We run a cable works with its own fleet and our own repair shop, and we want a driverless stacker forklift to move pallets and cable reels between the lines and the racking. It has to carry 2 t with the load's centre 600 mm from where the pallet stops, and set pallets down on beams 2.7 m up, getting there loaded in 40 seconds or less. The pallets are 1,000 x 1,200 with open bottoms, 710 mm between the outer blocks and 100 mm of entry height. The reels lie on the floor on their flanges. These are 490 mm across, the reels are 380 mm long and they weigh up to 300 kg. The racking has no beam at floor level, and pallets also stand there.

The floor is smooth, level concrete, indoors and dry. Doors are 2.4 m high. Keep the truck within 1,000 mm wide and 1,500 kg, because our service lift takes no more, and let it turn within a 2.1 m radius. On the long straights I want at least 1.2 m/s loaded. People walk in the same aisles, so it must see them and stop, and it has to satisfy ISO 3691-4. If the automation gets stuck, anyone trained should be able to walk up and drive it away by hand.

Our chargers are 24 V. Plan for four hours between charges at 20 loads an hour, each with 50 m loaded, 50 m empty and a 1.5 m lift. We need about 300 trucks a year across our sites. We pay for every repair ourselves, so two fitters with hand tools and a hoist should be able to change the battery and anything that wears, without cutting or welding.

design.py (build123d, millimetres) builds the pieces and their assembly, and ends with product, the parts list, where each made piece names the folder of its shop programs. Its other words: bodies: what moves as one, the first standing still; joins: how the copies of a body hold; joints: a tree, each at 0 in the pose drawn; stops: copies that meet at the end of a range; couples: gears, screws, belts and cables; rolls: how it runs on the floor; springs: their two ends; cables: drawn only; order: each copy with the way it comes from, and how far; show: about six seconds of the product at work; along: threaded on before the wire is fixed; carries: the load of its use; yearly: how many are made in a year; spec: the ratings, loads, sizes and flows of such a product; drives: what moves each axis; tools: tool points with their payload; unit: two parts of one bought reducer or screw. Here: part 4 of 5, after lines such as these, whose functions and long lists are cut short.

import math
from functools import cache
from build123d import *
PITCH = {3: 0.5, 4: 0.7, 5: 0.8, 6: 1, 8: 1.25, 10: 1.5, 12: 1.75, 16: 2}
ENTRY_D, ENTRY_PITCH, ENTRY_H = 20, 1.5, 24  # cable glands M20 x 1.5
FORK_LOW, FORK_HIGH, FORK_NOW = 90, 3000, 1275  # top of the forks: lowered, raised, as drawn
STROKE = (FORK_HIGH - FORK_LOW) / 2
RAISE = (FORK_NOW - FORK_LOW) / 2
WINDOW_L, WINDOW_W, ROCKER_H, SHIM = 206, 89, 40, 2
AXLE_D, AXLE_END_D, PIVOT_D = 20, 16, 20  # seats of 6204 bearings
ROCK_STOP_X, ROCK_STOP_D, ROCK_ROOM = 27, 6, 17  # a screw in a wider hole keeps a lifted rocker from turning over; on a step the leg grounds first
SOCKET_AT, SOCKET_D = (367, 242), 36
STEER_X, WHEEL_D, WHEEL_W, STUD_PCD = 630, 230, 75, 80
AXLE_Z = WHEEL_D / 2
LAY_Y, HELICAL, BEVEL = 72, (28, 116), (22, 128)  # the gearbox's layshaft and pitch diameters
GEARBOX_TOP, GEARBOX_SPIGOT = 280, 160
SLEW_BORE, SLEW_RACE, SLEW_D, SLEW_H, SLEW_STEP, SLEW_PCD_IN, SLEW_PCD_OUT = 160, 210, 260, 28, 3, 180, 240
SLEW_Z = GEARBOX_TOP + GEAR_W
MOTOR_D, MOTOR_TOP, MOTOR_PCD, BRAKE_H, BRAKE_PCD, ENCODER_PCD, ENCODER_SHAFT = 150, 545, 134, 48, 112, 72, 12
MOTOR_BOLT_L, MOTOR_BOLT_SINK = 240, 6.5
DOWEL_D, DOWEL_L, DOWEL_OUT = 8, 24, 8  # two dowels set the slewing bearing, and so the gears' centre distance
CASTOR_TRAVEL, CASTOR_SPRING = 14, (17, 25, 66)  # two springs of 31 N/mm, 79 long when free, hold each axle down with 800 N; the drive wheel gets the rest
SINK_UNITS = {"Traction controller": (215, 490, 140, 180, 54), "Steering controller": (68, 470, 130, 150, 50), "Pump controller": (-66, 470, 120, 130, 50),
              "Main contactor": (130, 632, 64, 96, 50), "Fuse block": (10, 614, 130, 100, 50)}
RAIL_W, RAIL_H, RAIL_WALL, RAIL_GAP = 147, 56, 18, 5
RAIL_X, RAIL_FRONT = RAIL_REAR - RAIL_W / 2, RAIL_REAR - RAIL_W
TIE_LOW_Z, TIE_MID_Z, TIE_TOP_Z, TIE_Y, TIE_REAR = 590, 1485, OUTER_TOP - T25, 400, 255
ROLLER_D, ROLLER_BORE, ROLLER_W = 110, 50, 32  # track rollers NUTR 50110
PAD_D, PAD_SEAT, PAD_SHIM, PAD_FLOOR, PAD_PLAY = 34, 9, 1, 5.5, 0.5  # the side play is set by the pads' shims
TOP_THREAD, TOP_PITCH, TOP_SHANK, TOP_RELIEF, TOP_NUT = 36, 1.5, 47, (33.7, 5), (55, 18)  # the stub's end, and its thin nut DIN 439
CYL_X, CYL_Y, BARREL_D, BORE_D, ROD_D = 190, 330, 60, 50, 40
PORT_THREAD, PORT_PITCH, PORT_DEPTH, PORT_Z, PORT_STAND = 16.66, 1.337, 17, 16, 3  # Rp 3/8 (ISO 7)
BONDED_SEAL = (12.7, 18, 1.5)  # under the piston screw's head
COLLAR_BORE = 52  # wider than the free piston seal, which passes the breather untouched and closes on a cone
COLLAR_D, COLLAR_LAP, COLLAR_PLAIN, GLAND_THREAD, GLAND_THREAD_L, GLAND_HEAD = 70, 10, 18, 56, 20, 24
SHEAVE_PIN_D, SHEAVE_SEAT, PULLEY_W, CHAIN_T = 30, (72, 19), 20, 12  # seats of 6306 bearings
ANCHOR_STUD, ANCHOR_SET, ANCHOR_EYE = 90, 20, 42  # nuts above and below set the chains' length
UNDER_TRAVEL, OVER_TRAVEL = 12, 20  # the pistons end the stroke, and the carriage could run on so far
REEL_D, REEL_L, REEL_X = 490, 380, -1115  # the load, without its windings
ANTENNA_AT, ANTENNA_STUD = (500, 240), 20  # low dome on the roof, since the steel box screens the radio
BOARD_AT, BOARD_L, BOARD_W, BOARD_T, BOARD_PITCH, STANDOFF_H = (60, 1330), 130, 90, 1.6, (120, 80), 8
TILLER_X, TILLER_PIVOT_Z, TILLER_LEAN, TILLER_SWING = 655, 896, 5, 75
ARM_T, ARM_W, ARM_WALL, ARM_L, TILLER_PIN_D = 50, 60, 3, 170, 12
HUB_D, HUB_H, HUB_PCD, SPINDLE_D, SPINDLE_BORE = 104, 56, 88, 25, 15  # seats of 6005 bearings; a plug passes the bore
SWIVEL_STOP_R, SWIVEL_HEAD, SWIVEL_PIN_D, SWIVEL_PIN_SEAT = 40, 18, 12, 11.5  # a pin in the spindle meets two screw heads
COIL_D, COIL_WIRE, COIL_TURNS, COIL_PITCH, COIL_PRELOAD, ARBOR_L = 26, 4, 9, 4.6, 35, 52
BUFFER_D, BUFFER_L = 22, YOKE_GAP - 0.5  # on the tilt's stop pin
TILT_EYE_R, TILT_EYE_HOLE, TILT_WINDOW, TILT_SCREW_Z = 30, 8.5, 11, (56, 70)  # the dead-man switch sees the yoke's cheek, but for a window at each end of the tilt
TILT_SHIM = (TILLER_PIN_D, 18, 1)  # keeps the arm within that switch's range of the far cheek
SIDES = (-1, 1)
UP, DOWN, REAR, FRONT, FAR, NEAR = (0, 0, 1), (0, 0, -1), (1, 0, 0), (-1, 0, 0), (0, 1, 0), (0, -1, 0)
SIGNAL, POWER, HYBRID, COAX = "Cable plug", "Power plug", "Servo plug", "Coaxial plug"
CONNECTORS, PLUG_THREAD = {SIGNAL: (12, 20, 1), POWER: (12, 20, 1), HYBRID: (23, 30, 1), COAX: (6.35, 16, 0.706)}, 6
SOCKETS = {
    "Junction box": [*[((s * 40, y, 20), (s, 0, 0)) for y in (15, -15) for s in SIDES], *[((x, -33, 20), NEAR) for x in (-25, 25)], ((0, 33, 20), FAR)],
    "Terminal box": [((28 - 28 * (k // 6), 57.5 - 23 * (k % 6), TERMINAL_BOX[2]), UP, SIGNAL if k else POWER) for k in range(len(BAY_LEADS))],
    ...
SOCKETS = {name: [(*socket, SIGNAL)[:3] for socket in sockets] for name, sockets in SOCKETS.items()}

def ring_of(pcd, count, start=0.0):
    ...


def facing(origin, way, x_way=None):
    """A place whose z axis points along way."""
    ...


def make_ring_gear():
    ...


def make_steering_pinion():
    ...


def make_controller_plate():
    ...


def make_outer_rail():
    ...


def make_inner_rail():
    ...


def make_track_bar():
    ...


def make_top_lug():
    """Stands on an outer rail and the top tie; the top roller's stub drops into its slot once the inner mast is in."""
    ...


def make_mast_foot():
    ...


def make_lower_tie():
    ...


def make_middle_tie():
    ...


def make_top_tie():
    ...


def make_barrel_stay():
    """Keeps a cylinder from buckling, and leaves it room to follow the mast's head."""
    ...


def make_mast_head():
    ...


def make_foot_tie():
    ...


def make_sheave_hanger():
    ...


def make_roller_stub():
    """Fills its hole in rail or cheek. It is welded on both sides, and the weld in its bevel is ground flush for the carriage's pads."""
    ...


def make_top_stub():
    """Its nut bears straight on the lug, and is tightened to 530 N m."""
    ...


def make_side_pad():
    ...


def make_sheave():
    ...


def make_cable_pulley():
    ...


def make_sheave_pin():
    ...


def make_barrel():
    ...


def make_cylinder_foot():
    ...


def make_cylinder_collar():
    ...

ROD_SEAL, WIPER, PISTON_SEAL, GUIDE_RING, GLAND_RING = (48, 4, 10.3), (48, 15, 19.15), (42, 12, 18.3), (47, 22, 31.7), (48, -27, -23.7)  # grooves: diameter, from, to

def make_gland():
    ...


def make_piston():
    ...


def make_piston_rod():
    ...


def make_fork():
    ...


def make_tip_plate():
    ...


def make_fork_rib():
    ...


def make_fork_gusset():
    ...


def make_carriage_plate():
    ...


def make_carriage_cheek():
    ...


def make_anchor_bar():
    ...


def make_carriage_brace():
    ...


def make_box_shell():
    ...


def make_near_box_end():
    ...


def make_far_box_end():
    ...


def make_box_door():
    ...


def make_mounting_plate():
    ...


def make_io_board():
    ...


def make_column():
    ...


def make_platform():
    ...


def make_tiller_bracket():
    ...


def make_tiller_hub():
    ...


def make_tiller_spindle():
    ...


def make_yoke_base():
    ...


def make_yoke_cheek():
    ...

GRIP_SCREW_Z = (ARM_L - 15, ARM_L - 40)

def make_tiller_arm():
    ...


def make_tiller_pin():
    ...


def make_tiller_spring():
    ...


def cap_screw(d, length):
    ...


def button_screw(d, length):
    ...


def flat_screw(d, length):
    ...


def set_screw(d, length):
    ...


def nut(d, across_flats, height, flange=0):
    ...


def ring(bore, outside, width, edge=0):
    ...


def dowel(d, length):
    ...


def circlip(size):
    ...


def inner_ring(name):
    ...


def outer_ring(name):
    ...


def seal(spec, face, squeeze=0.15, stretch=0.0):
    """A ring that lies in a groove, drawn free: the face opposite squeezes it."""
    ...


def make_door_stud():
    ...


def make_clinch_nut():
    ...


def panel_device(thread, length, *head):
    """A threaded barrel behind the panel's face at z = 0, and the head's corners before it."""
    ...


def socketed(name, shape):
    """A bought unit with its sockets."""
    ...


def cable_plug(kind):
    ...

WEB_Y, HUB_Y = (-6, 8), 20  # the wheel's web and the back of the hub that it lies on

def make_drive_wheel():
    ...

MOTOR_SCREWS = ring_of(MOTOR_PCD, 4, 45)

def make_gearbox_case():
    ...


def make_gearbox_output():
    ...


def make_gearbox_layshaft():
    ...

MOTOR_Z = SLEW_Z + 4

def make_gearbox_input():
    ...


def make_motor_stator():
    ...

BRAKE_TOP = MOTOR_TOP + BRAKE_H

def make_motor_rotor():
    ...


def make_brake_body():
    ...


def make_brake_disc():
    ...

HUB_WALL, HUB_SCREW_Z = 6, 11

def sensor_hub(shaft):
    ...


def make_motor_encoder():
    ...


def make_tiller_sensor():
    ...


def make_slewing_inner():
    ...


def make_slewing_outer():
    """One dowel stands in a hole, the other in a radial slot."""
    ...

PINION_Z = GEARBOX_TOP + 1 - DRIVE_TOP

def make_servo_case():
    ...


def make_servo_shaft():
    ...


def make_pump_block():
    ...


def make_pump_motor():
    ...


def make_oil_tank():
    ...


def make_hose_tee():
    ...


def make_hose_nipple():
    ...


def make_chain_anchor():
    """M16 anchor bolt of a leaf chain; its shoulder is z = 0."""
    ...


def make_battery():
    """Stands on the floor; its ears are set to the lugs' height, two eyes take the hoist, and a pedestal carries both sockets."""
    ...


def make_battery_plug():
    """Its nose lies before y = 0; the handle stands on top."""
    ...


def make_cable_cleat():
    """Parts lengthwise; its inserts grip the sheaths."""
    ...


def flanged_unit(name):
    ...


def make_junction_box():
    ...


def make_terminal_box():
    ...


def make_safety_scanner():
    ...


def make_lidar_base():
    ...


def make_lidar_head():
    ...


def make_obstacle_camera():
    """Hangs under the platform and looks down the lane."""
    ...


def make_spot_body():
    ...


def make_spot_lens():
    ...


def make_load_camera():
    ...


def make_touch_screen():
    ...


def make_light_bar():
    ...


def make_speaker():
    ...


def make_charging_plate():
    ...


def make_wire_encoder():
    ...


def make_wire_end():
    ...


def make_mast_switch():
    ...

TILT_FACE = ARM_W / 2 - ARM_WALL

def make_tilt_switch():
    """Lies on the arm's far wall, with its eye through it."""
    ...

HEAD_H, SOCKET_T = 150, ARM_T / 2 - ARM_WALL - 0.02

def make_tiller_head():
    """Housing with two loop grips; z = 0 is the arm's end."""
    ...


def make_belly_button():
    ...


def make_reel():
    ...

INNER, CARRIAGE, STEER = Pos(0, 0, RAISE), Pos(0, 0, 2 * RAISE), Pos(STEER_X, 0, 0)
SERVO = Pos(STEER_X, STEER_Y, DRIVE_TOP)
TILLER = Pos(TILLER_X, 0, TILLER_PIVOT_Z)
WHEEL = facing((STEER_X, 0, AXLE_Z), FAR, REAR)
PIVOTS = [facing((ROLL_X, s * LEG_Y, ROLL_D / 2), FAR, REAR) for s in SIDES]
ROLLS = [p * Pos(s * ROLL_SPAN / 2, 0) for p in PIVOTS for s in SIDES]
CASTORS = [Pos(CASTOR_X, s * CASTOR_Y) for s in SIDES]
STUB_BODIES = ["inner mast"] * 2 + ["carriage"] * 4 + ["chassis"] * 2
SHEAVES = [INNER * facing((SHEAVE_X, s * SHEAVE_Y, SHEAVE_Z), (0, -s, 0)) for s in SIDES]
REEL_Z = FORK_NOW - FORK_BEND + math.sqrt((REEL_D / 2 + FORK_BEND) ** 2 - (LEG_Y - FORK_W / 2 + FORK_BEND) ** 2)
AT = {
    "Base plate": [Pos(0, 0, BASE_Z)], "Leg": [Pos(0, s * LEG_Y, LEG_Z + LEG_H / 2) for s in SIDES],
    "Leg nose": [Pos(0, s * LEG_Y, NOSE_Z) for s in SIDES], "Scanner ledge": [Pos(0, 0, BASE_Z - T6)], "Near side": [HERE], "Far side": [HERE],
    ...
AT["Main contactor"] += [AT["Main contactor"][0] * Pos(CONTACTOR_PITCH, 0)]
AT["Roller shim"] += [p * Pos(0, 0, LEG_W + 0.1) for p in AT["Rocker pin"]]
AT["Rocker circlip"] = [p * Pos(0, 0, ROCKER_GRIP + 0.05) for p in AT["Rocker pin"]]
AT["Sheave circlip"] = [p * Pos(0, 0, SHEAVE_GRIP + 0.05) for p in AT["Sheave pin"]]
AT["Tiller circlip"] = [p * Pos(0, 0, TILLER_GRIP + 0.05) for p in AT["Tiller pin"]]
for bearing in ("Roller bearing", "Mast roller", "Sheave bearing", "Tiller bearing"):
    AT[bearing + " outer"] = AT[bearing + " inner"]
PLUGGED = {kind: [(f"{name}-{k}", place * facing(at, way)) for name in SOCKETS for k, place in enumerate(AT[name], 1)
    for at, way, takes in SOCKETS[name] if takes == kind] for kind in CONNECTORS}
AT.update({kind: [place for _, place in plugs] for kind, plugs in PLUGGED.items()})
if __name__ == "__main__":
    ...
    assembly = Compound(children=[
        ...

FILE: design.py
        AT["Gearbox case"][0] * make_gearbox_case(),  # Gearbox case-1
        AT["Gearbox output"][0] * make_gearbox_output(),  # Gearbox output-1
        AT["Gearbox layshaft"][0] * make_gearbox_layshaft(),  # Gearbox layshaft-1
        AT["Gearbox input"][0] * make_gearbox_input(),  # Gearbox input-1
        AT["Motor stator"][0] * make_motor_stator(),  # Motor stator-1
        AT["Motor rotor"][0] * make_motor_rotor(),  # Motor rotor-1
        AT["Brake body"][0] * make_brake_body(),  # Brake body-1
        AT["Brake disc"][0] * make_brake_disc(),  # Brake disc-1
        AT["Drive wheel"][0] * make_drive_wheel(),  # Drive wheel-1
        *[p * nut(12, 18, 12, 26) for p in AT["Wheel nut"]],  # Wheel nut
        AT["Ring gear"][0] * make_ring_gear(),  # Ring gear-1
        AT["Slewing inner"][0] * make_slewing_inner(),  # Slewing inner-1
        AT["Slewing outer"][0] * make_slewing_outer(),  # Slewing outer-1
        *[p * cap_screw(8, 55) for p in AT["Ring screw"]],  # Ring screw
        *[p * cap_screw(8, 40) for p in AT["Slewing screw"]],  # Slewing screw
        *[p * cap_screw(6, MOTOR_BOLT_L) for p in AT["Motor screw"]],  # Motor screw
        *[p * cap_screw(6, 60) for p in AT["Brake screw"]],  # Brake screw
        AT["Motor encoder"][0] * socketed("Motor encoder", make_motor_encoder()),  # Motor encoder-1
        AT["Encoder hub"][0] * sensor_hub(ENCODER_SHAFT),  # Encoder hub-1
        *[p * set_screw(4, HUB_WALL) for p in AT["Hub set screw"]],  # Hub set screw
        *[p * cap_screw(4, 10) for p in AT["Encoder screw"]],  # Encoder screw
        *[p * cap_screw(12, 16) for p in AT["Steering stop"]],  # Steering stop
        *[p * dowel(DOWEL_D + 0.01, DOWEL_L) for p in AT["Slewing dowel"]],  # Slewing dowel
        AT["Servo case"][0] * socketed("Servo case", make_servo_case()),  # Servo case-1
        AT["Servo shaft"][0] * make_servo_shaft(),  # Servo shaft-1
        *[p * cap_screw(6, 25) for p in AT["Servo screw"]],  # Servo screw
        AT["Steering pinion"][0] * make_steering_pinion(),  # Steering pinion-1
        AT["Pinion washer"][0] * ring(6.4, 25, 2),  # Pinion washer-1
        AT["Pinion screw"][0] * cap_screw(6, 16),  # Pinion screw-1
        AT["Steering switch"][0] * panel_device(12, 19, (12, 30, 1)),  # Steering switch-1
        *[p * nut(12, 17, 4) for p in AT["Steering switch nut"]],  # Steering switch nut
        AT["Pump block"][0] * make_pump_block(),  # Pump block-1
        AT["Pump motor"][0] * make_pump_motor(),  # Pump motor-1
        AT["Oil tank"][0] * make_oil_tank(),  # Oil tank-1
        *[p * cap_screw(8, 16) for p in AT["Pack screw"]],  # Pack screw
        AT["Battery"][0] * make_battery(),  # Battery-1
        *[p * make_battery_plug() for p in AT["Battery plug"]],  # Battery plug
        *[p * cap_screw(8, 20) for p in AT["Battery screw"]],  # Battery screw
        AT["Controller plate"][0] * make_controller_plate(),  # Controller plate-1
        *[p * cap_screw(6, 16) for p in AT["Plate screw"]],  # Plate screw
        AT["Traction controller"][0] * socketed("Traction controller", flanged_unit("Traction controller")),  # Traction controller-1
        AT["Steering controller"][0] * socketed("Steering controller", flanged_unit("Steering controller")),  # Steering controller-1
        AT["Pump controller"][0] * socketed("Pump controller", flanged_unit("Pump controller")),  # Pump controller-1
        *[p * socketed("Main contactor", flanged_unit("Main contactor")) for p in AT["Main contactor"]],  # Main contactor
        AT["Fuse block"][0] * socketed("Fuse block", flanged_unit("Fuse block")),  # Fuse block-1
        *[p * cap_screw(5, 14) for p in AT["Controller screw"]],  # Controller screw
        AT["Charging socket"][0] * panel_device(SOCKET_D, 40, (52, 0), (52, 4, 1), (42, 4), (40, 14, 2)),  # Charging socket-1
        AT["Socket nut"][0] * nut(SOCKET_D, 46, 6),  # Socket nut-1
        AT["Charging plate"][0] * make_charging_plate(),  # Charging plate-1
        *[p * button_screw(6, 12) for p in AT["Charging screw"]],  # Charging screw
        AT["Mast foot"][0] * make_mast_foot(),  # Mast foot-1
        *[p * make_outer_rail() for p in AT["Outer rail"]],  # Outer rail
        AT["Lower tie"][0] * make_lower_tie(),  # Lower tie-1
        AT["Middle tie"][0] * make_middle_tie(),  # Middle tie-1
        AT["Top tie"][0] * make_top_tie(),  # Top tie-1
        *[p * make_barrel_stay() for p in AT["Barrel stay"]],  # Barrel stay
        *[p * make_top_lug() for p in AT["Top lug"]],  # Top lug
        *[p * make_top_stub() for p in AT["Top stub"]],  # Top stub
        *[p * nut(TOP_THREAD, *TOP_NUT) for p in AT["Top stub nut"]],  # Top stub nut
        *[p * cap_screw(16, 30) for p in AT["Foot bolt"]],  # Foot bolt
        *[p * cap_screw(16, 45) for p in AT["Tie bolt"]],  # Tie bolt
        *[p * make_cylinder_foot() for p in AT["Cylinder foot"]],  # Cylinder foot
        *[p * make_barrel() for p in AT["Barrel"]],  # Barrel
        *[p * make_cylinder_collar() for p in AT["Cylinder collar"]],  # Cylinder collar
        *[p * make_gland() for p in AT["Gland"]],  # Gland
        *[p * seal(ROD_SEAL, ROD_D) for p in AT["Rod seal"]],  # Rod seal
        *[p * seal(WIPER, ROD_D) for p in AT["Wiper"]],  # Wiper
        *[p * seal(GLAND_RING, COLLAR_BORE) for p in AT["Gland ring"]],  # Gland ring
        *[p * make_piston() for p in AT["Piston"]],  # Piston
        *[p * seal(PISTON_SEAL, BORE_D, stretch=0.025) for p in AT["Piston seal"]],  # Piston seal
        *[p * ring(GUIDE_RING[0], BORE_D - 0.06, 9.2) for p in AT["Guide ring"]],  # Guide ring
        *[p * ring(*BONDED_SEAL) for p in AT["Bonded seal"]],  # Bonded seal
        *[p * cap_screw(12, 40) for p in AT["Piston screw"]],  # Piston screw
        *[p * make_piston_rod() for p in AT["Piston rod"]],  # Piston rod
        *[p * cap_screw(16, 55) for p in AT["Rod screw"]],  # Rod screw
        *[p * flat_screw(8, 35) for p in AT["Cylinder screw"]],  # Cylinder screw
        AT["Hose tee"][0] * make_hose_tee(),  # Hose tee-1
        AT["Hose nipple"][0] * make_hose_nipple(),  # Hose nipple-1
        *[p * socketed("Mast switch", make_mast_switch()) for p in AT["Mast switch"]],  # Mast switch
        *[p * cap_screw(5, 35) for p in AT["Switch screw"]],  # Switch screw
        AT["Wire encoder"][0] * socketed("Wire encoder", make_wire_encoder()),  # Wire encoder-1
        *[p * cap_screw(6, 16) for p in AT["Wire encoder screw"]],  # Wire encoder screw
        AT["Wire end"][0] * make_wire_end(),  # Wire end-1
        *[p * make_inner_rail() for p in AT["Inner rail"]],  # Inner rail
        AT["Mast head"][0] * make_mast_head(),  # Mast head-1
        AT["Foot tie"][0] * make_foot_tie(),  # Foot tie-1
        *[p * make_track_bar() for p in AT["Track bar"]],  # Track bar
        *[p * make_sheave_hanger() for p in AT["Sheave hanger"]],  # Sheave hanger
        *[p * cap_screw(12, 12) for p in AT["Stop screw"]],  # Stop screw
        *[p * make_roller_stub() for p in AT["Roller stub"]],  # Roller stub
        *[p * inner_ring("mast") for p in AT["Mast roller inner"]],  # Mast roller inner
        *[p * circlip(ROLLER_BORE) for p in AT["Roller circlip"]],  # Roller circlip
        *[p * ring(22, 32, PAD_SHIM) for p in AT["Pad shim"]],  # Pad shim
        *[p * make_side_pad() for p in AT["Side pad"]],  # Side pad
        *[p * button_screw(5, 12) for p in AT["Pad screw"]],  # Pad screw
        *[p * make_sheave() for p in AT["Sheave"]],  # Sheave
        *[p * inner_ring(6306) for p in AT["Sheave bearing inner"]],  # Sheave bearing inner
        *[p * ring(SHEAVE_PIN_D, 42, SHIM) for p in AT["Sheave shim"]],  # Sheave shim
        *[p * make_cable_pulley() for p in AT["Cable pulley"]],  # Cable pulley
        *[p * make_sheave_pin() for p in AT["Sheave pin"]],  # Sheave pin
        *[p * make_chain_anchor() for p in AT["Chain anchor"]],  # Chain anchor
        *[p * nut(16, 24, 14.8) for p in AT["Anchor nut"]],  # Anchor nut
        *[p * nut(16, 24, 8) for p in AT["Anchor lock nut"]],  # Anchor lock nut
        AT["Carriage plate"][0] * make_carriage_plate(),  # Carriage plate-1
        *[p * make_fork() for p in AT["Fork"]],  # Fork
        *[p * make_tip_plate() for p in AT["Tip plate"]],  # Tip plate
        *[p * make_fork_gusset() for p in AT["Fork gusset"]],  # Fork gusset
        *[p * make_fork_rib() for p in AT["Fork rib"]],  # Fork rib
        *[p * make_carriage_cheek() for p in AT["Carriage cheek"]],  # Carriage cheek
        AT["Anchor bar"][0] * make_anchor_bar(),  # Anchor bar-1
        AT["Carriage brace"][0] * make_carriage_brace(),  # Carriage brace-1
        *[p * socketed("Fork sensor", panel_device(18, 42, (24, 0), (24, 6, 1))) for p in AT["Fork sensor"]],  # Fork sensor
        *[p * nut(18, 24, 4) for p in AT["Sensor nut"]],  # Sensor nut
        AT["Load camera"][0] * socketed("Load camera", make_load_camera()),  # Load camera-1
        *[p * cap_screw(5, 14) for p in AT["Camera screw"]],  # Camera screw
        AT["Junction box"][0] * socketed("Junction box", make_junction_box()),  # Junction box-1
        AT["Terminal box"][0] * socketed("Terminal box", make_terminal_box()),  # Terminal box-1
        *[p * cap_screw(5, 12) for p in AT["Junction screw"]],  # Junction screw
        *[p * socketed("Safety scanner", make_safety_scanner()) for p in AT["Safety scanner"]],  # Safety scanner
        *[p * cap_screw(5, 12) for p in AT["Scanner screw"]],  # Scanner screw

        AT["Reel"][0] * make_reel(),  # Reel-1
        AT["Box shell"][0] * make_box_shell(),  # Box shell-1
        AT["Near box end"][0] * make_near_box_end(),  # Near box end-1
        AT["Far box end"][0] * make_far_box_end(),  # Far box end-1
        AT["Mounting plate"][0] * make_mounting_plate(),  # Mounting plate-1
        AT["Box door"][0] * make_box_door(),  # Box door-1
        *[p * cap_screw(8, 12) for p in AT["Box screw"]],  # Box screw
        *[p * button_screw(5, 10) for p in AT["Door screw"]],  # Door screw
        *[p * make_clinch_nut() for p in AT["Clinch nut"]],  # Clinch nut
        *[p * make_door_stud() for p in AT["Door stud"]],  # Door stud
        AT["Navigation computer"][0] * socketed("Navigation computer", flanged_unit("Navigation computer")),  # Navigation computer-1
        AT["Safety controller"][0] * socketed("Safety controller", flanged_unit("Safety controller")),  # Safety controller-1
        AT["Network radio"][0] * socketed("Network radio", flanged_unit("Network radio")),  # Network radio-1
        AT["DC converter"][0] * socketed("DC converter", flanged_unit("DC converter")),  # DC converter-1
        *[p * cap_screw(5, 12) for p in AT["Rack screw"]],  # Rack screw
        *[p * ring(3.2, 6, STANDOFF_H) for p in AT["Board spacer"]],  # Board spacer
        AT["IO board"][0] * make_io_board(),  # IO board-1
        *[p * cap_screw(3, 14) for p in AT["Board screw"]],  # Board screw
        AT["Touch screen"][0] * socketed("Touch screen", make_touch_screen()),  # Touch screen-1
        AT["Light bar"][0] * make_light_bar(),  # Light bar-1
        *[p * button_screw(3, 8) for p in AT["Panel screw"]],  # Panel screw
        AT["Key switch"][0] * panel_device(22, 40, (30, 0), (30, 8, 1), (22, 8), (22, 14, 1)),  # Key switch-1
        *[p * panel_device(22, 40, (30, 0), (30, 8, 1), (24, 8), (24, 11, 1)) for p in AT["Push button"]],  # Push button
        *[p * panel_device(22, 40, (30, 0), (30, 10), (20, 10), (20, 18), (40, 20), (40, 30, 4)) for p in AT["Stop button"]],  # Stop button
        AT["Signal lamp"][0] * panel_device(22, 40, (36, 0), (36, 6), (32, 6), (30, 18, 5)),  # Signal lamp-1
        AT["Antenna"][0] * panel_device(22, ANTENNA_STUD, (50, 0), (48, 15, 5)),  # Antenna-1
        *[p * nut(22, 27, 6) for p in AT["Button nut"]],  # Button nut
        AT["Speaker"][0] * make_speaker(),  # Speaker-1
        *[p * button_screw(3, 8) for p in AT["Speaker screw"]],  # Speaker screw
        AT["Column"][0] * make_column(),  # Column-1
        AT["Platform"][0] * make_platform(),  # Platform-1
        AT["Lidar base"][0] * socketed("Lidar base", make_lidar_base()),  # Lidar base-1
        AT["Lidar head"][0] * make_lidar_head(),  # Lidar head-1
        *[p * cap_screw(5, 10) for p in AT["Lidar screw"]],  # Lidar screw
        AT["Obstacle camera"][0] * socketed("Obstacle camera", make_obstacle_camera()),  # Obstacle camera-1
        *[p * cap_screw(5, 10) for p in AT["Obstacle camera screw"]],  # Obstacle camera screw
        AT["Spot body"][0] * make_spot_body(),  # Spot body-1
        AT["Spot lens"][0] * make_spot_lens(),  # Spot lens-1
        *[p * cap_screw(4, 10) for p in AT["Spot screw"]],  # Spot screw
        AT["Tiller bracket"][0] * make_tiller_bracket(),  # Tiller bracket-1
        *[p * cap_screw(8, 16) for p in AT["Bracket screw"]],  # Bracket screw
        AT["Tiller hub"][0] * make_tiller_hub(),  # Tiller hub-1
        *[p * cap_screw(6, 20) for p in AT["Hub screw"]],  # Hub screw
        *[p * inner_ring(6005) for p in AT["Tiller bearing inner"]],  # Tiller bearing inner
        AT["Tiller spindle"][0] * make_tiller_spindle(),  # Tiller spindle-1
        AT["Spindle circlip"][0] * circlip(SPINDLE_D),  # Spindle circlip-1
        *[p * cap_screw(12, 20) for p in AT["Swivel stop"]],  # Swivel stop
        AT["Swivel pin"][0] * dowel(SWIVEL_PIN_D + 0.01, 36),  # Swivel pin-1
        AT["Tiller sensor"][0] * socketed("Tiller sensor", make_tiller_sensor()),  # Tiller sensor-1
        AT["Tiller sensor hub"][0] * sensor_hub(SPINDLE_D),  # Tiller sensor hub-1
        *[p * cap_screw(4, 10) for p in AT["Tiller sensor screw"]],  # Tiller sensor screw
        AT["Cable cleat"][0] * make_cable_cleat(),  # Cable cleat-1
        *[p * cap_screw(5, 25) for p in AT["Cleat screw"]],  # Cleat screw
        AT["Yoke base"][0] * make_yoke_base(),  # Yoke base-1
        *[p * make_yoke_cheek() for p in AT["Yoke cheek"]],  # Yoke cheek
        *[p * cap_screw(6, 20) for p in AT["Yoke screw"]],  # Yoke screw
        AT["Tiller arm"][0] * make_tiller_arm(),  # Tiller arm-1
        AT["Tiller spring"][0] * make_tiller_spring(),  # Tiller spring-1
        AT["Spring arbor"][0] * ring(TILLER_PIN_D + 0.2, 20, ARBOR_L, 0.5),  # Spring arbor-1
        AT["Tiller shim"][0] * ring(*TILT_SHIM),  # Tiller shim-1
        *[p * make_tiller_pin() for p in AT["Tiller pin"]],  # Tiller pin
        AT["Tiller buffer"][0] * ring(TILLER_PIN_D, BUFFER_D, BUFFER_L, 0.5),  # Tiller buffer-1
        AT["Tilt switch"][0] * make_tilt_switch(),  # Tilt switch-1
        *[p * button_screw(3, 8) for p in AT["Tilt switch screw"]],  # Tilt switch screw
        AT["Tiller head"][0] * socketed("Tiller head", make_tiller_head()),  # Tiller head-1
        AT["Belly button"][0] * make_belly_button(),  # Belly button-1
        *[p * button_screw(6, 16) for p in AT["Head screw"]],  # Head screw
        *[p * circlip(PIVOT_D) for p in AT["Rocker circlip"]],  # Rocker circlip
        *[p * circlip(SHEAVE_PIN_D) for p in AT["Sheave circlip"]],  # Sheave circlip
        *[p * circlip(TILLER_PIN_D) for p in AT["Tiller circlip"]],  # Tiller circlip
        *[p * outer_ring(6204) for p in AT["Roller bearing outer"]],  # Roller bearing outer
        *[p * outer_ring("mast") for p in AT["Mast roller outer"]],  # Mast roller outer
        *[p * outer_ring(6306) for p in AT["Sheave bearing outer"]],  # Sheave bearing outer
        *[p * outer_ring(6005) for p in AT["Tiller bearing outer"]],  # Tiller bearing outer
        *[p * cable_plug(SIGNAL) for p in AT["Cable plug"]],  # Cable plug
        *[p * cable_plug(POWER) for p in AT["Power plug"]],  # Power plug
        *[p * cable_plug(HYBRID) for p in AT["Servo plug"]],  # Servo plug
        AT["Coaxial plug"][0] * cable_plug(COAX),  # Coaxial plug-1
    ])


# ======== The product ========

ORANGE, SLATE, BLACK, ZINC = "#e8401a paint", "#2f3142 paint", "#1e1e22 plastic", "zinc steel"
S235, S355, S500, C45 = "mild steel S235", "structural steel S355", "structural steel S500J0", "steel C45"
MADE = [
    (S355, ORANGE, ["Leg", "Leg nose", "Base plate", "Scanner ledge", "Front bulkhead", "Rear bulkhead", "Tie lug", "Castor plate", "Drive cheek",
        "Drive plate"]),
    (S235, ORANGE, ["Near side", "Far side", "Deck", "Cross beam", "Post", "Post cap", "Skirt", "Shelf", "Scanner guard"]),
    (S500, SLATE, ["Outer rail", "Inner rail", "Track bar"]),  # the mast rollers' tracks
    (S355, SLATE, ["Mast foot", "Lower tie", "Middle tie", "Top tie", "Top lug", "Barrel stay", "Mast head",
        "Foot tie", "Sheave hanger", "Roller stub", "Barrel", "Cylinder foot", "Cylinder collar", "Carriage plate", "Fork", "Fork rib", "Tip plate",
        "Fork gusset", "Carriage cheek", "Anchor bar", "Carriage brace"]),
    (S235, "#3c3e4c paint", ["Box shell", "Near box end", "Far box end", "Mounting plate", "Box door", "Column", "Platform"]),
    (S235, "#1e1e22 paint", ["Battery lid", "Tiller arm"]), (S355, "#1e1e22 paint", ["Tiller bracket", "Yoke base", "Yoke cheek"]),
    (S355, ZINC, ["Rocker"]), (C45, ZINC, ["Roller axle", "Rocker pin", "Sheave pin", "Tiller pin"]),
    (C45, "blackened steel", ["Sheave", "Top stub", "Tiller spindle"]),
    ("alloy steel 42CrMo4", "blackened steel", ["Ring gear", "Steering pinion"]), ("cast iron", "blackened steel", ["Gland", "Piston"]),
    ("hardened shaft steel", "chrome", ["Piston rod"]),
    ("aluminium 6061-T6", "aluminium", ["Controller plate", "Tiller hub"]), ("acetal (POM)", BLACK, ["Side pad", "Cable pulley"]),
    ("ABS", "#26262b plastic", ["Hood"]),
    ("spring steel", "blackened steel", ["Tiller spring", "Lead spring"]), ("FR4", "green", ["IO board"]),
]
# Screws are class 8.8, those of the mast 10.9; all that are not undone in service go in with medium threadlocker.
STANDARD = {
    "Lid screw": "ISO7380 M6x10", "Hood screw": "ISO7380 M6x12", "Castor screw": "ISO4762 M8x20", "Ring screw": "ISO4762 M8x55",
    "Slewing screw": "ISO4762 M8x40",
    "Brake screw": "ISO4762 M6x60", "Encoder screw": "ISO4762 M4x10", "Servo screw": "ISO4762 M6x25", "Pinion screw": "ISO4762 M6x16",
    "Pack screw": "ISO4762 M8x16", "Battery screw": "ISO4762 M8x20",
    "Plate screw": "ISO4762 M6x16", "Controller screw": "ISO4762 M5x14", "Charging screw": "ISO7380 M6x12", "Foot bolt": "ISO4762 M16x30",
    "Tie bolt": "ISO4762 M16x45", "Piston screw": "ISO4762 M12x40",
    "Rod screw": "ISO4762 M16x55", "Cylinder screw": "ISO10642 M8x35", "Switch screw": "ISO4762 M5x35", "Wire encoder screw": "ISO4762 M6x16",
    "Stop screw": "ISO4762 M12x12", "Camera screw": "ISO4762 M5x14",
    "Junction screw": "ISO4762 M5x12", "Scanner screw": "ISO4762 M5x12", "Box screw": "ISO4762 M8x12", "Door screw": "ISO7380 M5x10",
    "Rack screw": "ISO4762 M5x12", "Board screw": "ISO4762 M3x14",
    "Panel screw": "ISO7380 M3x8", "Speaker screw": "ISO7380 M3x8", "Lidar screw": "ISO4762 M5x10", "Obstacle camera screw": "ISO4762 M5x10",
    "Spot screw": "ISO4762 M4x10", "Bracket screw": "ISO4762 M8x16",
    "Hub screw": "ISO4762 M6x20", "Tiller sensor screw": "ISO4762 M4x10", "Yoke screw": "ISO4762 M6x20", "Head screw": "ISO7380 M6x16",
    "Pad screw": "ISO7380 M5x12", "Clinch nut": "CLINCH M5",
    "Anchor nut": "ISO4032 M16", "Anchor lock nut": "ISO4035 M16", "Steering stop": "ISO4762 M12x16", "Swivel stop": "ISO4762 M12x20",
    "Rocker stop": "ISO7380 M6x20", "Hub set screw": "ISO4026 M4x6", "Cleat screw": "ISO4762 M5x25", "Tilt switch screw": "ISO7380 M3x8",
    **{f"{name} bearing {part}": f"BEARING {size}" for name, size in (("Roller", 6204), ("Tiller", 6005)) for part in ("inner", "outer")},
}


def thread(male, d, start, end, pitch=None):
    return {"male": male, "d": d, "pitch": pitch or PITCH[d], "from": list(start), "to": list(end)}


def tapped(d, points, z0, z1):
    return [thread(False, d, (*p, z0), (*p, z1)) for p in points]


def bought(name, grams, finish, material="steel", **more):
    return {"bought": name, "grams": grams, "finish": finish, "material": material, **more}


def barrel(d, length, pitch=1):
    return [thread(True, d, (0, 0, 0), (0, 0, 6 - length), pitch)]


def lock_nut(d, height, grams, pitch=1):
    return bought(f"panel nut M{d}x{pitch}", grams, ZINC, threads=[thread(False, d, (0, 0, 0), (0, 0, height), pitch)])


GEARBOX, MOTOR, BRAKE = "helical and bevel wheel gearbox 24:1, 400 N m", "AC traction motor 24 V 1.5 kW 3000 rpm", "spring-applied brake 24 V 25 W 16 N m"
SERVO_NAME, SLEWING, PACK = "servo motor 24 V 400 W with absolute encoder and planetary gearbox 50:1", "four-point slewing bearing 160 x 260 x 31, sealed", "hydraulic power pack 24 V 3 kW, 4 cm3 pump, 15 MPa relief, lowering valve, 8 l tank"
CASTOR, MAST_ROLLER = "sprung swivel castor 115 x 55, 500 kg, 800 N preload, 14 mm travel", "track roller NUTR 50110, 50 x 110 x 32"
TILLER_HEAD = "tiller head 24 V with throttle, lift keys, belly button and dead-man input"
ENCODER_NAME, SENSOR_NAME = "two-channel hollow-shaft encoder 24 V, 12 mm bore", "hollow-shaft angle sensor 24 V, 25 mm bore"
LIDAR_NAME, SPOT_NAME = "360 degree navigation laser scanner 24 V 10 W", "blue LED spot lamp 24 V 6 W"
PORT = [thread(True, PORT_THREAD, (0, 0, PORT_STAND), (0, 0, -11), PORT_PITCH)]
UNITS = {
    "Load roller": bought("polyurethane load roller 80 x 70 on a steel core", 1000, "#8a3a1c plastic"),
    "Roller shim": bought("shim washer DIN 988 20x28x2", 5, ZINC), "Sheave shim": bought("shim washer DIN 988 30x42x2", 11, ZINC),
    "Pad shim": bought("shim washer DIN 988 22x32x1", 3, ZINC), "Spring arbor": bought("spacer tube 12.2 x 20 x 52", 12, "white plastic", "PA6"),
    "Swivel pin": bought("hardened dowel pin ISO 8734 12m6 x 36", 32, "steel"), "Tiller shim": bought("shim washer DIN 988 12x18x1", 1, ZINC),
    "Slewing dowel": bought("hardened dowel pin ISO 8734 8m6 x 24", 9, "steel"),
    "Top stub nut": bought("thin nut DIN 439 M36x1.5, class 05, thread lock", 220, "blackened steel",
        threads=[thread(False, TOP_THREAD, (0, 0, 0), (0, 0, TOP_NUT[1]), TOP_PITCH)]),
    "Tiller buffer": bought("polyurethane buffer sleeve 12 x 22 x 61.5, 90 Shore A", 19, "black rubber", "TPU"),
    "Door stud": bought("self-clinching keyhole stud 4 x 3.3", 2, ZINC),
    **{f"Sheave bearing {part}": bought("ball bearing 6306-2RS, 30 x 72 x 19", grams, "steel") for part, grams in (("inner", 110), ("outer", 240))},
    "Castor mount": bought(CASTOR, 1400, ZINC), "Castor fork": bought(CASTOR, 1200, ZINC), "Castor wheel": bought(CASTOR, 1500, "#8a3a1c plastic"),
    "Castor axle": bought(CASTOR, 400, ZINC), "Castor spring": bought(CASTOR, 50, "blackened steel", "spring steel"),
    "Gearbox case": bought(GEARBOX, 16000, "dark grey paint", "cast iron",
        threads=tapped(8, ring_of(SLEW_PCD_IN, 8, 22.5), GEARBOX_TOP, GEARBOX_TOP - 17) + tapped(6, MOTOR_SCREWS, MOTOR_Z, SLEW_Z - 14)),
    "Gearbox output": bought(GEARBOX, 3000, "steel",
        threads=[thread(True, 12, (x, WEB_Y[0] + 4, AXLE_Z + z), (x, WEB_Y[0] - 16, AXLE_Z + z), 1.5) for x, z in ring_of(STUD_PCD, 5, -90)]),
    "Gearbox layshaft": bought(GEARBOX, 2000, "steel"), "Gearbox input": bought(GEARBOX, 300, "steel"),
    "Drive wheel": bought("polyurethane drive wheel 230 x 75 on an iron centre", 8500, "#8a3a1c plastic", "cast iron"),
    "Wheel nut": bought("flange nut DIN 6923 M12x1.5", 20, "brass", threads=[thread(False, 12, (0, 0, 0), (0, 0, 12), 1.5)]),
    "Motor stator": bought(MOTOR, 13000, "aluminium", "aluminium", threads=tapped(6, ring_of(BRAKE_PCD, 3), MOTOR_TOP, MOTOR_TOP - 16)),
    "Motor rotor": bought(MOTOR, 6500, "steel"),
    "Motor screw": bought("motor through bolt M6 x 240, hexagon socket", 56, ZINC,
        threads=[thread(True, 6, (0, 0, 30 - MOTOR_BOLT_L), (0, 0, -MOTOR_BOLT_L))]),
    "Brake body": bought(BRAKE, 3000, ZINC, threads=tapped(4, ring_of(ENCODER_PCD, 2, 90), BRAKE_TOP, BRAKE_TOP - 10)),
    "Brake disc": bought(BRAKE, 300, "steel"),
    "Motor encoder": bought(ENCODER_NAME, 120, BLACK, "plastic"), "Tiller sensor": bought(SENSOR_NAME, 80, BLACK, "plastic"),
    **{name: bought(of_unit, grams, "aluminium", "aluminium",
        threads=[thread(False, 4, (0, d / 2 + HUB_WALL, HUB_SCREW_Z), (0, d / 2, HUB_SCREW_Z))])
        for name, of_unit, grams, d in (("Encoder hub", ENCODER_NAME, 25, ENCODER_SHAFT), ("Tiller sensor hub", SENSOR_NAME, 40, SPINDLE_D))},
    "Tilt switch": bought("two-channel inductive safety switch 24 V, 2 mm range", 25, "yellow plastic", "plastic",
        threads=[thread(False, 3, (0, TILT_FACE, z), (0, TILT_FACE - 8, z)) for z in TILT_SCREW_Z]),
    "Slewing inner": bought(SLEWING, 3000, "steel"),
    "Slewing outer": bought(SLEWING, 3800, "steel", threads=tapped(8, ring_of(SLEW_PCD_OUT, 8, 22.5), SLEW_STEP + SLEW_H, SLEW_STEP)),
    "Servo case": bought(SERVO_NAME, 3200, "black paint", "aluminium"),
    "Servo shaft": bought(SERVO_NAME, 700, "steel", threads=tapped(6, [(0, 0)], PINION_Z + 0.5, PINION_Z + 18)),
    "Pinion washer": bought("mudguard washer 6.4 x 25 x 2", 7, ZINC),
    "Steering switch": bought("differential Hall gear-tooth sensor M12 24 V, gap to 2.5 mm at module 3", 40, "chrome",
        threads=[thread(True, 12, (0, 0, 28), (0, 0, -13), 1)]),
    "Steering switch nut": lock_nut(12, 4, 4),
    "Pump block": bought(PACK, 5500, "aluminium", "aluminium"), "Pump motor": bought(PACK, 14000, "black paint"),
    "Oil tank": bought(PACK, 7500, "white plastic", "HDPE"),
    "Hose tee": bought("swivel tee on an R 3/8 nipple with hose-burst valve", 140, ZINC, threads=PORT),
    "Hose nipple": bought("straight fitting R 3/8 with hose-burst valve", 100, ZINC, threads=PORT),
    "Rod seal": bought("rod seal 40 x 48", 4, "blue rubber", "rubber NBR"), "Wiper": bought("wiper 40 x 48", 3, "black rubber", "rubber NBR"),
    "Gland ring": bought("static seal 48 x 52", 1, "black rubber", "rubber NBR"),
    "Piston seal": bought("piston seal 42 x 50", 4, "blue rubber", "rubber NBR"),
    "Guide ring": bought("split guide ring 47 x 50", 4, "brown plastic", "PTFE", flexible=True),
    "Bonded seal": bought("bonded seal washer 12.7 x 18 x 1.5, steel with an NBR lip", 1.5, ZINC),
    "Mast roller inner": bought(MAST_ROLLER, 400, "steel"), "Mast roller outer": bought(MAST_ROLLER, 1300, "steel"),
    **{f"{name} circlip": bought(f"circlip DIN 471 {size}", grams, "blackened steel", "spring steel", flexible=True)
        for name, size, grams in (("Roller", 50, 10), ("Sheave", 30, 3), ("Spindle", 25, 2), ("Rocker", 20, 1), ("Tiller", 12, 0.4))},
    "Chain anchor": bought("anchor bolt M16 for leaf chain LH1044", 360, ZINC, threads=[thread(True, 16, (0, 0, -3), (0, 0, -ANCHOR_STUD))]),
    "Battery": bought("LiFePO4 battery 24 V 200 Ah with 300 A fuse, protection board, thermistor, switched charging port, CAN and two DIN 43589 sockets",
        90000, "dark grey paint"),
    "Battery plug": bought("battery plug DIN 43589 24 V 320 A with coding pin, pilot contacts and handle", 550, BLACK, "PA6-GF30"),
    "Traction controller": bought("AC motor controller 24 V 250 A", 1700, BLACK, "aluminium"),
    "Steering controller": bought("servo controller 24 V 60 A", 1100, BLACK, "aluminium"),
    "Pump controller": bought("DC pump controller 24 V 250 A with valve output", 1200, BLACK, "aluminium"),
    "Main contactor": bought("contactor 24 V 400 A with mirror contact", 600, "grey plastic", "plastic"),
    "Fuse block": bought("fuse block 200 A, 200 A, 40 A, 15 A with precharge relay and resistor", 450, "red plastic", "plastic"),
    "Grommet": bought("grommet 40 x 8", 10, "black rubber", "rubber EPDM"),
    **{f"{name} bush": bought(f"split snap bush {size}", grams, BLACK, "PA6", flexible=True)
        for name, size, grams in (("Skirt", "28 x 25", 1.5), ("Column", "18 x 15", 0.5), ("Loom", "25 x 22", 1), ("Box", "36 x 33", 1.5),
            ("Yoke", "18 x 15", 1))},
    "Cable gland": bought("split cable gland M20x1.5", 14, BLACK, "PA6", threads=[thread(True, ENTRY_D, (0, 0, 0), (0, 0, -10), ENTRY_PITCH)]),
    "Lead nipple": bought("conduit nipple M20x1.5", 6, BLACK, "PA6", threads=[thread(True, ENTRY_D, (0, 0, 0), (0, 0, -10), ENTRY_PITCH)]),
    "Lead clamp": bought("split strain-relief clamp for an 8 mm lead", 10, BLACK, "PA6"),
    "Cable cleat": bought("split cable entry frame with five strain-relief inserts", 60, BLACK, "PA6"),
    "Hood washer": bought("large washer ISO 7093 M6", 3, ZINC),
    "Charging socket": bought("charging socket 24 V 50 A with cap", 120, "grey plastic", "plastic", threads=barrel(SOCKET_D, 40, 1.5)),
    "Socket nut": lock_nut(SOCKET_D, 6, 30, 1.5),
    "Charging plate": bought("charging contact plate 24 V 100 A", 450, "copper", "plastic"),
    "Contact edge": bought("clip-on safety contact edge 24 V", 900, "#4a3028 rubber", "rubber EPDM"),
    "Safety scanner": bought("safety laser scanner 24 V 4 W, 275 degrees", 670, BLACK, "plastic"),
    "Lidar base": bought(LIDAR_NAME, 700, "#2b2b33 plastic", "aluminium"), "Lidar head": bought(LIDAR_NAME, 150, "#a01828 plastic", "plastic"),
    "Obstacle camera": bought("3D safety camera 24 V 8 W", 450, BLACK, "aluminium"),
    "Load camera": bought("3D pallet camera 24 V 8 W", 400, BLACK, "aluminium"),
    "Spot body": bought(SPOT_NAME, 350, "#1c2490 plastic", "aluminium"), "Spot lens": bought(SPOT_NAME, 30, "#2a3cff plastic", "PC"),
    "Fork sensor": bought("photoelectric sensor M18 24 V", 60, "chrome", threads=barrel(18, 42)), "Sensor nut": lock_nut(18, 4, 8),
    "Junction box": bought("sensor junction box 24 V with Ethernet switch", 250, BLACK, "plastic"),
    "Terminal box": bought("safety I/O box 24 V with CAN gateway and Ethernet switch", 600, "yellow plastic", "plastic"),
    **{kind: bought(f"{name}, moulded on its lead", grams, BLACK, "plastic",
        threads=[thread(True, CONNECTORS[kind][0], (0, 0, 0), (0, 0, -PLUG_THREAD), CONNECTORS[kind][2])])
        for kind, name, grams in ((SIGNAL, "keyed M12 plug", 8), (POWER, "L-coded M12 power plug 16 A", 10), (HYBRID, "keyed M23 hybrid plug 40 A", 50),
            (COAX, "RP-SMA plug", 3))},
    "Wire encoder": bought("draw-wire encoder 3.5 m 24 V", 700, "aluminium", "aluminium"),
    "Wire end": bought("wire end stud M6", 8, ZINC, threads=[thread(True, 6, (0, 0, 0), (0, 0, -9))]),
    "Mast switch": bought("inductive block switch 24 V, 15 mm range", 90, "yellow plastic", "plastic"),
    "Navigation computer": bought("fanless computer 24 V 40 W", 1600, "aluminium", "aluminium"),
    "Safety controller": bought("safety controller 24 V 5 W", 500, "yellow plastic", "plastic"),
    "Network radio": bought("Ethernet switch with WLAN client 24 V 8 W", 450, "grey plastic", "aluminium"),
    "Antenna": bought("low-profile WLAN antenna 2.4 and 5 GHz for a 22 mm hole, with its lead", 60, BLACK, "plastic", threads=barrel(22, ANTENNA_STUD)),
    "DC converter": bought("isolated DC converter 24 V to 24 V 240 W with remote on", 500, "aluminium", "aluminium"),
    "Board spacer": bought("spacer 3.2 x 6 x 8", 1, "white plastic", "PA6"),
    "Touch screen": bought("6.5 inch touch screen 24 V 6 W", 550, "#b8aec4 plastic", "plastic"),
    "Light bar": bought("LED light bar 24 V 10 W", 350, "#f0d8d4 plastic", "PC"),
    "Speaker": bought("voice alarm speaker 24 V 10 W", 400, "#33343c plastic", "plastic"),
    "Key switch": bought("key switch 22 mm 24 V, off, manual and automatic", 60, "chrome", "plastic", threads=barrel(22, 40)),
    "Push button": bought("push button 22 mm 24 V", 30, "chrome", "plastic", threads=barrel(22, 40)),
    "Stop button": bought("emergency stop button 22 mm, two channels", 45, "red plastic", "plastic", threads=barrel(22, 40)),
    "Signal lamp": bought("signal lamp 22 mm 24 V 1 W", 25, "white plastic", "plastic", threads=barrel(22, 40)), "Button nut": lock_nut(22, 6, 9),
    "Tiller head": bought(TILLER_HEAD, 1100, BLACK, "PA6-GF30",
        threads=[thread(False, 6, (-SOCKET_T, 0, z - ARM_L), (16 - SOCKET_T, 0, z - ARM_L)) for z in GRIP_SCREW_Z]),
            "Belly button": bought(TILLER_HEAD, 50, "#c8483c plastic", "plastic"),
    "Reel": bought("wooden cable reel 490 x 380", 30000, "#c8904a wood", "pine", prop=True),
}
PIECES = {name: {"folder": name.lower().replace(" ", "_"), "material": material, "finish": finish} for material, finish, names in MADE for name in names}
PIECES.update({name: {"bought": size} for name, size in STANDARD.items()} | UNITS)
for name, sockets in SOCKETS.items():
    PIECES[name]["threads"] = PIECES[name].get("threads", []) + [thread(False, CONNECTORS[kind][0], at, Vector(at) - Vector(way) * (PLUG_THREAD + 1),
        CONNECTORS[kind][2]) for at, way, kind in sockets]
PIECES["Top stub"]["threads"] = [thread(True, TOP_THREAD, (0, 0, -RAIL_WALL - TOP_RELIEF[1]), (0, 0, -TOP_SHANK), TOP_PITCH)]
PIECES["Gland"]["threads"] = [thread(True, GLAND_THREAD, (0, 0, -4), (0, 0, 1 - GLAND_THREAD_L), 2)]
PIECES["Cylinder collar"]["threads"] = [thread(False, GLAND_THREAD, (0, 0, COLLAR_PLAIN + GLAND_THREAD_L), (0, 0, COLLAR_PLAIN + 4), 2)]


def of(name, *numbers):
    return [f"{name}-{k}" for k in numbers or range(1, len(AT[name]) + 1)]


def every(*names):
    return [copy for name in names for copy in ([name] if name[-1].isdigit() or name[0] == "@" else of(name))]


def place_of(copy):
    name, _, k = copy.rpartition("-")
    return AT[name][int(k) - 1]


def plugs_of(*names):
    return [f"{kind}-{k}" for kind, plugs in PLUGGED.items() for k, (host, _) in enumerate(plugs, 1) if host in every(*names)]


def spot(place, *local):
    return [round(v, 3) for v in (place * Pos(*local)).position]


def axis_of(place, sign=1):
    return [round(sign * v, 6) + 0.0 for v in Plane(place).z_dir]


# ---- Bodies and joints
ON_STUB = ("Mast roller inner", "Roller circlip", "Pad shim", "Side pad", "Pad screw")
BODIES = {
    "chassis": [],
    "steering": every("Gearbox case", "Ring gear", "Slewing inner", "Ring screw", "Motor stator", "Motor screw", "Brake body", "Brake screw",
        "Motor encoder", "Encoder screw"),
    "drive wheel": every("Gearbox output", "Drive wheel", "Wheel nut"), "layshaft": of("Gearbox layshaft"),
    "rotor": every("Gearbox input", "Motor rotor", "Brake disc", "Encoder hub", "Hub set screw-1"),
    "pinion": every("Servo shaft", "Steering pinion", "Pinion washer", "Pinion screw"),
    "inner mast": every("Inner rail", "Track bar", "Mast head", "Foot tie", "Sheave hanger", "Stop screw", "Sheave bearing inner", "Sheave shim",
        "Sheave pin", "Sheave circlip", "Piston", "Piston seal", "Guide ring", "Bonded seal", "Piston screw", "Piston rod", "Rod screw")
    + [c for name in ("Roller stub", *ON_STUB) for c in of(name, 1, 2)],
    "carriage": every("Carriage plate", "Fork", "Fork rib", "Tip plate", "Fork gusset", "Carriage cheek", "Anchor bar", "Carriage brace",
        "Fork sensor", "Sensor nut", "Load camera", "Camera screw", "Junction box", "Wire end") + of("Junction screw", 1, 2, 3, 4)
    + [c for name in ("Roller stub", *ON_STUB) for c in of(name, 3, 4, 5, 6)] + of("Anchor lock nut", 7, 8) + of("Cable gland", 4, 5, 6)
    + [c for name in ("Chain anchor", "Anchor nut", "Anchor lock nut") for c in of(name, 3, 4)],
    "reel": of("Reel"),
    "tiller post": every("Tiller spindle", "Tiller bearing inner", "Spindle circlip", "Swivel pin", "Yoke base", "Yoke cheek", "Yoke bush",
        "Yoke screw", "Tiller pin", "Tiller buffer", "Tiller circlip", "Tiller spring", "Spring arbor", "Tiller shim", "Tiller sensor hub", "Hub set screw-2"),
    "tiller": every("Tiller arm", "Tiller head", "Belly button", "Head screw", "Tilt switch", "Tilt switch screw") + plugs_of("Tiller head"),
}
BODIES["carriage"] += plugs_of("Junction box", "Fork sensor", "Load camera")
BODIES["steering"] += plugs_of("Motor encoder")


def hinge(name, on, place, copies=None, **more):
    """A hinge about a place's z axis; the body that it moves has its name."""
    if copies:
        BODIES[name] = copies
    return {"name": name, "type": "hinge", "on": on, "moves": more.pop("moves", name), "at": spot(place), "axis": axis_of(place), **more}


ROCK = round(2 * math.degrees(math.asin((ROCK_ROOM - ROCK_STOP_D) / 4 / ROCK_STOP_X)), 1)
JOINTS = [
    hinge("steer", "chassis", STEER, moves="steering", range=[-90, 90]), hinge("traction", "steering", WHEEL, moves="drive wheel"),
    hinge("layshaft", "steering", STEER * Pos(0, LAY_Y, GEARBOX_TOP)), hinge("rotor", "steering", STEER * Pos(0, 0, MOTOR_Z)),
    hinge("pinion", "chassis", SERVO),
    {"name": "lift", "type": "slide", "on": "chassis", "moves": "inner mast", "at": [RAIL_X, 0, TIE_MID_Z], "axis": UP, "range": [-RAISE, STROKE - RAISE]},
    {"name": "forks", "type": "slide", "on": "inner mast", "moves": "carriage", "at": [RAIL_X, 0, FORK_NOW], "axis": UP,
        "range": [-RAISE - UNDER_TRAVEL, STROKE - RAISE + OVER_TRAVEL]},
    {"name": "reel", "type": "slide", "on": "carriage", "moves": "reel", "at": [REEL_X, 0, REEL_Z], "axis": UP, "range": [0, 300], "loose": True},
    hinge("tiller swivel", "chassis", TILLER, moves="tiller post", range=[-90, 90], holds_by="hand"),
    hinge("tiller tilt", "tiller post", TILLER * facing((0, 0, 0), FAR), moves="tiller", range=[0, TILLER_SWING], holds_by="hand"),
    *[hinge(f"mast roller {k}", body, AT["Mast roller outer"][k - 1], of("Mast roller outer", k)) for k, body in enumerate(STUB_BODIES, 1)],
]
for k, side in ((1, "near"), (2, "far")):
    rolls = (2 * k - 1, 2 * k)
    BODIES[f"{side} castor axle"] = of("Castor axle", k)
    JOINTS += [
        hinge(f"{side} rocker", "chassis", PIVOTS[k - 1],
            of("Rocker", *rolls) + of("Roller axle", *rolls) + [c for name in ("Roller shim", "Roller bearing inner")
                for c in of(name, *rolls, *[r + 4 for r in rolls])], range=[-ROCK, ROCK]),
        *[hinge(f"load roller {r}", f"{side} rocker", ROLLS[r - 1], of("Load roller", r) + of("Roller bearing outer", r, r + 4)) for r in rolls],
        hinge(f"{side} castor", "chassis", CASTORS[k - 1], of("Castor fork", k) + of("Castor spring", *rolls)),
        {"name": f"{side} castor axle", "type": "slide", "on": f"{side} castor", "moves": f"{side} castor axle", "at": spot(AT["Castor wheel"][k - 1]),
            "axis": UP, "range": [0, CASTOR_TRAVEL]},
        hinge(f"{side} castor wheel", f"{side} castor axle", AT["Castor wheel"][k - 1], of("Castor wheel", k)),
        hinge(f"{side} sheave", "inner mast", SHEAVES[k - 1], of("Sheave", k) + of("Sheave bearing outer", k, k + 2)),
        hinge(f"{side} pulley", "inner mast", AT["Cable pulley"][k - 1], of("Cable pulley", k)),
    ]


def joined(kind, first, *others):
    return [[a, b, kind] for a in every(first) for b in every(*others)]


def paired(kind, first, second):
    return [[a, b, kind] for a, b in zip(first, second)]


# All welds are MAG.
JOINS = [
    *joined("weld", "Base plate", "Leg", "Scanner ledge", "Front bulkhead", "Rear bulkhead", "Near side", "Far side"),
    *paired("weld", of("Leg"), of("Leg nose")), *joined("weld", "Front bulkhead", "Near side", "Far side"),
    *joined("weld", "Tie lug", "Front bulkhead", "Rear bulkhead"), *paired("weld", of("Tie lug"), every("Near side", "Far side")),
    *joined("weld", "Rear bulkhead", "Near side", "Far side", "Castor plate", "Drive cheek", "Drive plate", "Deck"),
    *paired("weld", of("Castor plate"), of("Drive cheek")), *joined("weld", "Drive cheek", "Drive plate", "Skirt"),
    *joined("weld", "Skirt", "Shelf", "Scanner guard", "Near side", "Far side"), *joined("weld", "Deck", "Near side", "Far side", "Cross beam"),
    *joined("weld", "Cross beam", "Post"), *paired("weld", of("Post"), of("Post cap")),
    *joined("weld", "Outer rail", "Mast foot", "Lower tie", "Middle tie", "Top tie"), *joined("weld", "Top tie", "Top lug"),
    *paired("weld", of("Outer rail") * 2, every("Barrel stay", "Top lug")), *paired("weld", of("Inner rail"), of("Track bar")),
    *joined("weld", "Inner rail", "Mast head", "Foot tie"), *joined("weld", "Mast head", "Sheave hanger"),
    *paired("weld", of("Roller stub"), of("Inner rail") + of("Carriage cheek", 1, 1, 2, 2)),
    *paired("weld", of("Barrel") * 2, every("Cylinder foot", "Cylinder collar")),
    *joined("weld", "Carriage plate", "Fork", "Fork gusset", "Carriage cheek", "Carriage brace"),
    *joined("weld", "Carriage cheek", "Anchor bar", "Carriage brace"),
    *paired("weld", of("Fork", 1, 1, 2, 2) * 2 + of("Fork"), every("Fork gusset", "Fork rib", "Tip plate")),
    *joined("weld", "Box shell", "Near box end", "Far box end", "Column"), *joined("weld", "Mounting plate", "Near box end", "Far box end"),
    *joined("weld", "Column", "Platform"), *joined("weld", "Yoke base", "Yoke cheek"),
    *paired("press", of("Roller axle") * 2, of("Rocker", 1, 1, 3, 3, 2, 2, 4, 4)),
    *paired("press", of("Roller bearing outer"), of("Load roller") * 2), *paired("press", of("Sheave bearing outer"), of("Sheave") * 2),
    *joined("press", "Tiller bearing outer", "Tiller hub"), *joined("press", "Tiller bearing inner", "Tiller spindle"),
    *joined("press", "Swivel pin", "Tiller spindle"), *joined("press", "Slewing dowel", "Drive plate"),
    *paired("press", of("Door stud"), every("Near box end", "Far box end")),
    *joined("press", "Gearbox input", "Motor rotor"),  # the motor's shaft only plugs into the pinion, and drives it by its flat
    *paired("press", of("Clinch nut"), every("Near box end") * 3 + every("Far box end") * 3), *joined("clamp", "Contact edge", "Shelf"),
    *joined("press", "Battery plug", "Battery"),  # the sprung contacts grip, and a pull on the handle frees them
    *joined("snap", "Loom bush", "Cross beam"), *joined("snap", "Box bush", "Box shell"), *joined("snap", "Yoke bush", "Yoke base"),
    *joined("snap", "Skirt bush", "Skirt"), *joined("snap", "Column bush", "Column"),
]


# ---- Order of assembly
def put(way, travel, *names):
    return [{"put": every(*names), "from": way, "travel": travel}]


def by_path(*names, moves):
    return [{"put": every(*names), "path": moves}]


def one_by_one(way, travel, *names):
    return [step for copy in every(*names) for step in put(way, travel, copy)]


def inward(travel, *names, sign=1):
    """Each copy comes along its own z axis; those that come the same way share a step."""
    steps = {}
    for copy in every(*names):
        steps.setdefault(tuple(axis_of(place_of(copy), sign)), []).append(copy)
    return [{"put": copies, "from": way, "travel": travel} for way, copies in steps.items()]


def plug_in(*names):
    return inward(12, *plugs_of(*names))


def first(*names):
    return [{"put": every(*names)}]


def opened(*names):
    return [{"put": every(*names), "in_place": "opened"}]


def group(name, *steps):
    return [{"group": name, "steps": [s for some in steps for s in some]}]


def bearing(name, *numbers):
    return of(name + " inner", *numbers) + of(name + " outer", *numbers)


def mast_rollers(*numbers):
    return [s for k in numbers for copies in (bearing("Mast roller", k), *[of(name, k) for name in ON_STUB[1:]]) for s in inward(60, *copies)]


def top_roller(k):
    """Drops into its lug beside the inner mast, and comes out that way for a new pad or shim."""
    return [*group(f"top roller {k}", first(f"Top stub-{k}"), mast_rollers(k + 6)),
        *by_path(f"@top roller {k}", moves=[(0, 0, 100), (0, 150 * SIDES[k - 1], 0)]), *inward(40, f"Top stub nut-{k}")]


def rocker_set(k):
    a, b = 2 * k - 1, 2 * k
    return group(f"rocker {k}", first(f"Rocker-{a}"), put(FAR, 40, *of("Roller axle", a, b)), put(FAR, 100, *of("Roller shim", a, b)),
        *[put(FAR, 100, *bearing("Roller bearing", r)) for r in (a, b)],
                 put(FAR, 100, *of("Load roller", a, b)), *[put(FAR, 40, *bearing("Roller bearing", r + 4)) for r in (a, b)],
                 put(FAR, 30, *of("Roller shim", a + 4, b + 4)), put(FAR, 30, f"Rocker-{b}")) + put(UP, 120, f"@rocker {k}")


def cylinder(k):
    ram = group(f"ram {k}", first(f"Piston-{k}"), opened(f"Piston seal-{k}", f"Guide ring-{k}"), put(UP, 40, f"Piston rod-{k}"),
        one_by_one(DOWN, 70, f"Bonded seal-{k}", f"Piston screw-{k}"))
    gland = group(f"gland {k}", first(f"Gland-{k}"), opened(f"Rod seal-{k}", f"Wiper-{k}", f"Gland ring-{k}"))
    return group(f"cylinder {k}", first(f"Barrel-{k}"), put(DOWN, 40, f"Cylinder foot-{k}"), put(UP, 40, f"Cylinder collar-{k}"), ram,
        put(UP, 1040, f"@ram {k}"), gland, put(UP, 1040, f"@gland {k}")) + put(UP, 1850, f"@cylinder {k}")


def anchors(*numbers):
    """Each anchor comes with its upper nut run on."""
    return [step for k in numbers for step in (*group(f"anchor {k}", first(f"Chain anchor-{k}"), put(DOWN, 90, f"Anchor lock nut-{k + 4}")),
        *put(UP, 80, f"@anchor {k}"), *inward(50, f"Anchor nut-{k}"),
                                               *inward(40, f"Anchor lock nut-{k}"))]


def sheave_set(k):
    into, out = axis_of(SHEAVES[k - 1]), axis_of(SHEAVES[k - 1], -1)
    return [*group(f"sheave {k}", first(f"Sheave-{k}"), put(out, 30, *bearing("Sheave bearing", k)),
        put(into, 30, *bearing("Sheave bearing", k + 2))), *put(REAR, 160, f"@sheave {k}"),
            *put(REAR, 120, *of("Sheave shim", k, k + 2)),
            *group(f"pin {k}", first(f"Sheave pin-{k}"), one_by_one(out, 120, f"Cable pulley-{k}", f"Sheave shim-{k + 4}")),
            *put(into, 90, f"@pin {k}"), *put(out, 15, f"Sheave circlip-{k}")]


CHASSIS_STEPS = [
    *first("Base plate"), *put(DOWN, 60, "Leg", "Scanner ledge"), *put(FRONT, 60, "Leg nose"), *put(UP, 60, "Front bulkhead", "Rear bulkhead"),
    *put(NEAR, 130, "Tie lug-1"), *put(FAR, 130, "Tie lug-2"),
    *put(REAR, 60, "Castor plate"), *put(REAR, 200, "Drive cheek"), *put(UP, 600, "Drive plate"),
    *put(NEAR, 150, "Near side"), *put(FAR, 150, "Far side"), *put(REAR, 260, "Skirt"), *put(REAR, 300, "Shelf"), *put(UP, 200, "Scanner guard"),
    *put(REAR, 150, "Deck"), *put(REAR, 100, "Cross beam"),
    *put(UP, 60, "Post"), *put(UP, 60, "Post cap"),
]
DRIVE_STEPS = [
    *put(UP, 40, "Slewing dowel"),
    *group("drive unit", first("Gearbox case", "Gearbox output", "Gearbox layshaft", "Gearbox input"), put(NEAR, 120, "Drive wheel"),
        inward(60, "Wheel nut"), put(UP, 60, "Ring gear"),
           put(UP, 40, "Slewing inner", "Slewing outer"), inward(70, "Ring screw")), *put(DOWN, 340, "@drive unit"), *inward(60, "Slewing screw"),
    *put(REAR, 400, "Controller plate"), *inward(30, "Plate screw"), *put(REAR, 300, *SINK_UNITS), *inward(30, "Controller screw"),
    *plug_in(*SINK_UNITS), *put(UP, 60, "Steering stop"),
    *by_path("Motor stator", "Motor rotor", moves=[(0, 0, 110), (300, 0, 0)]), *by_path("Motor screw", moves=[(0, 0, 249), (300, 0, 0)]),
    *put(UP, 90, "Brake body", "Brake disc"), *inward(80, "Brake screw"), *put(UP, 40, "Motor encoder", "Encoder hub"), *inward(30, "Encoder screw"),
    *inward(40, "Hub set screw-1"), *plug_in("Motor encoder"),
    *group("servo", first("Servo case", "Servo shaft"), one_by_one(DOWN, 40, "Steering pinion", "Pinion washer", "Pinion screw")),
    *put(UP, 200, "@servo"), *inward(40, "Servo screw"), *plug_in("Servo case"),
]
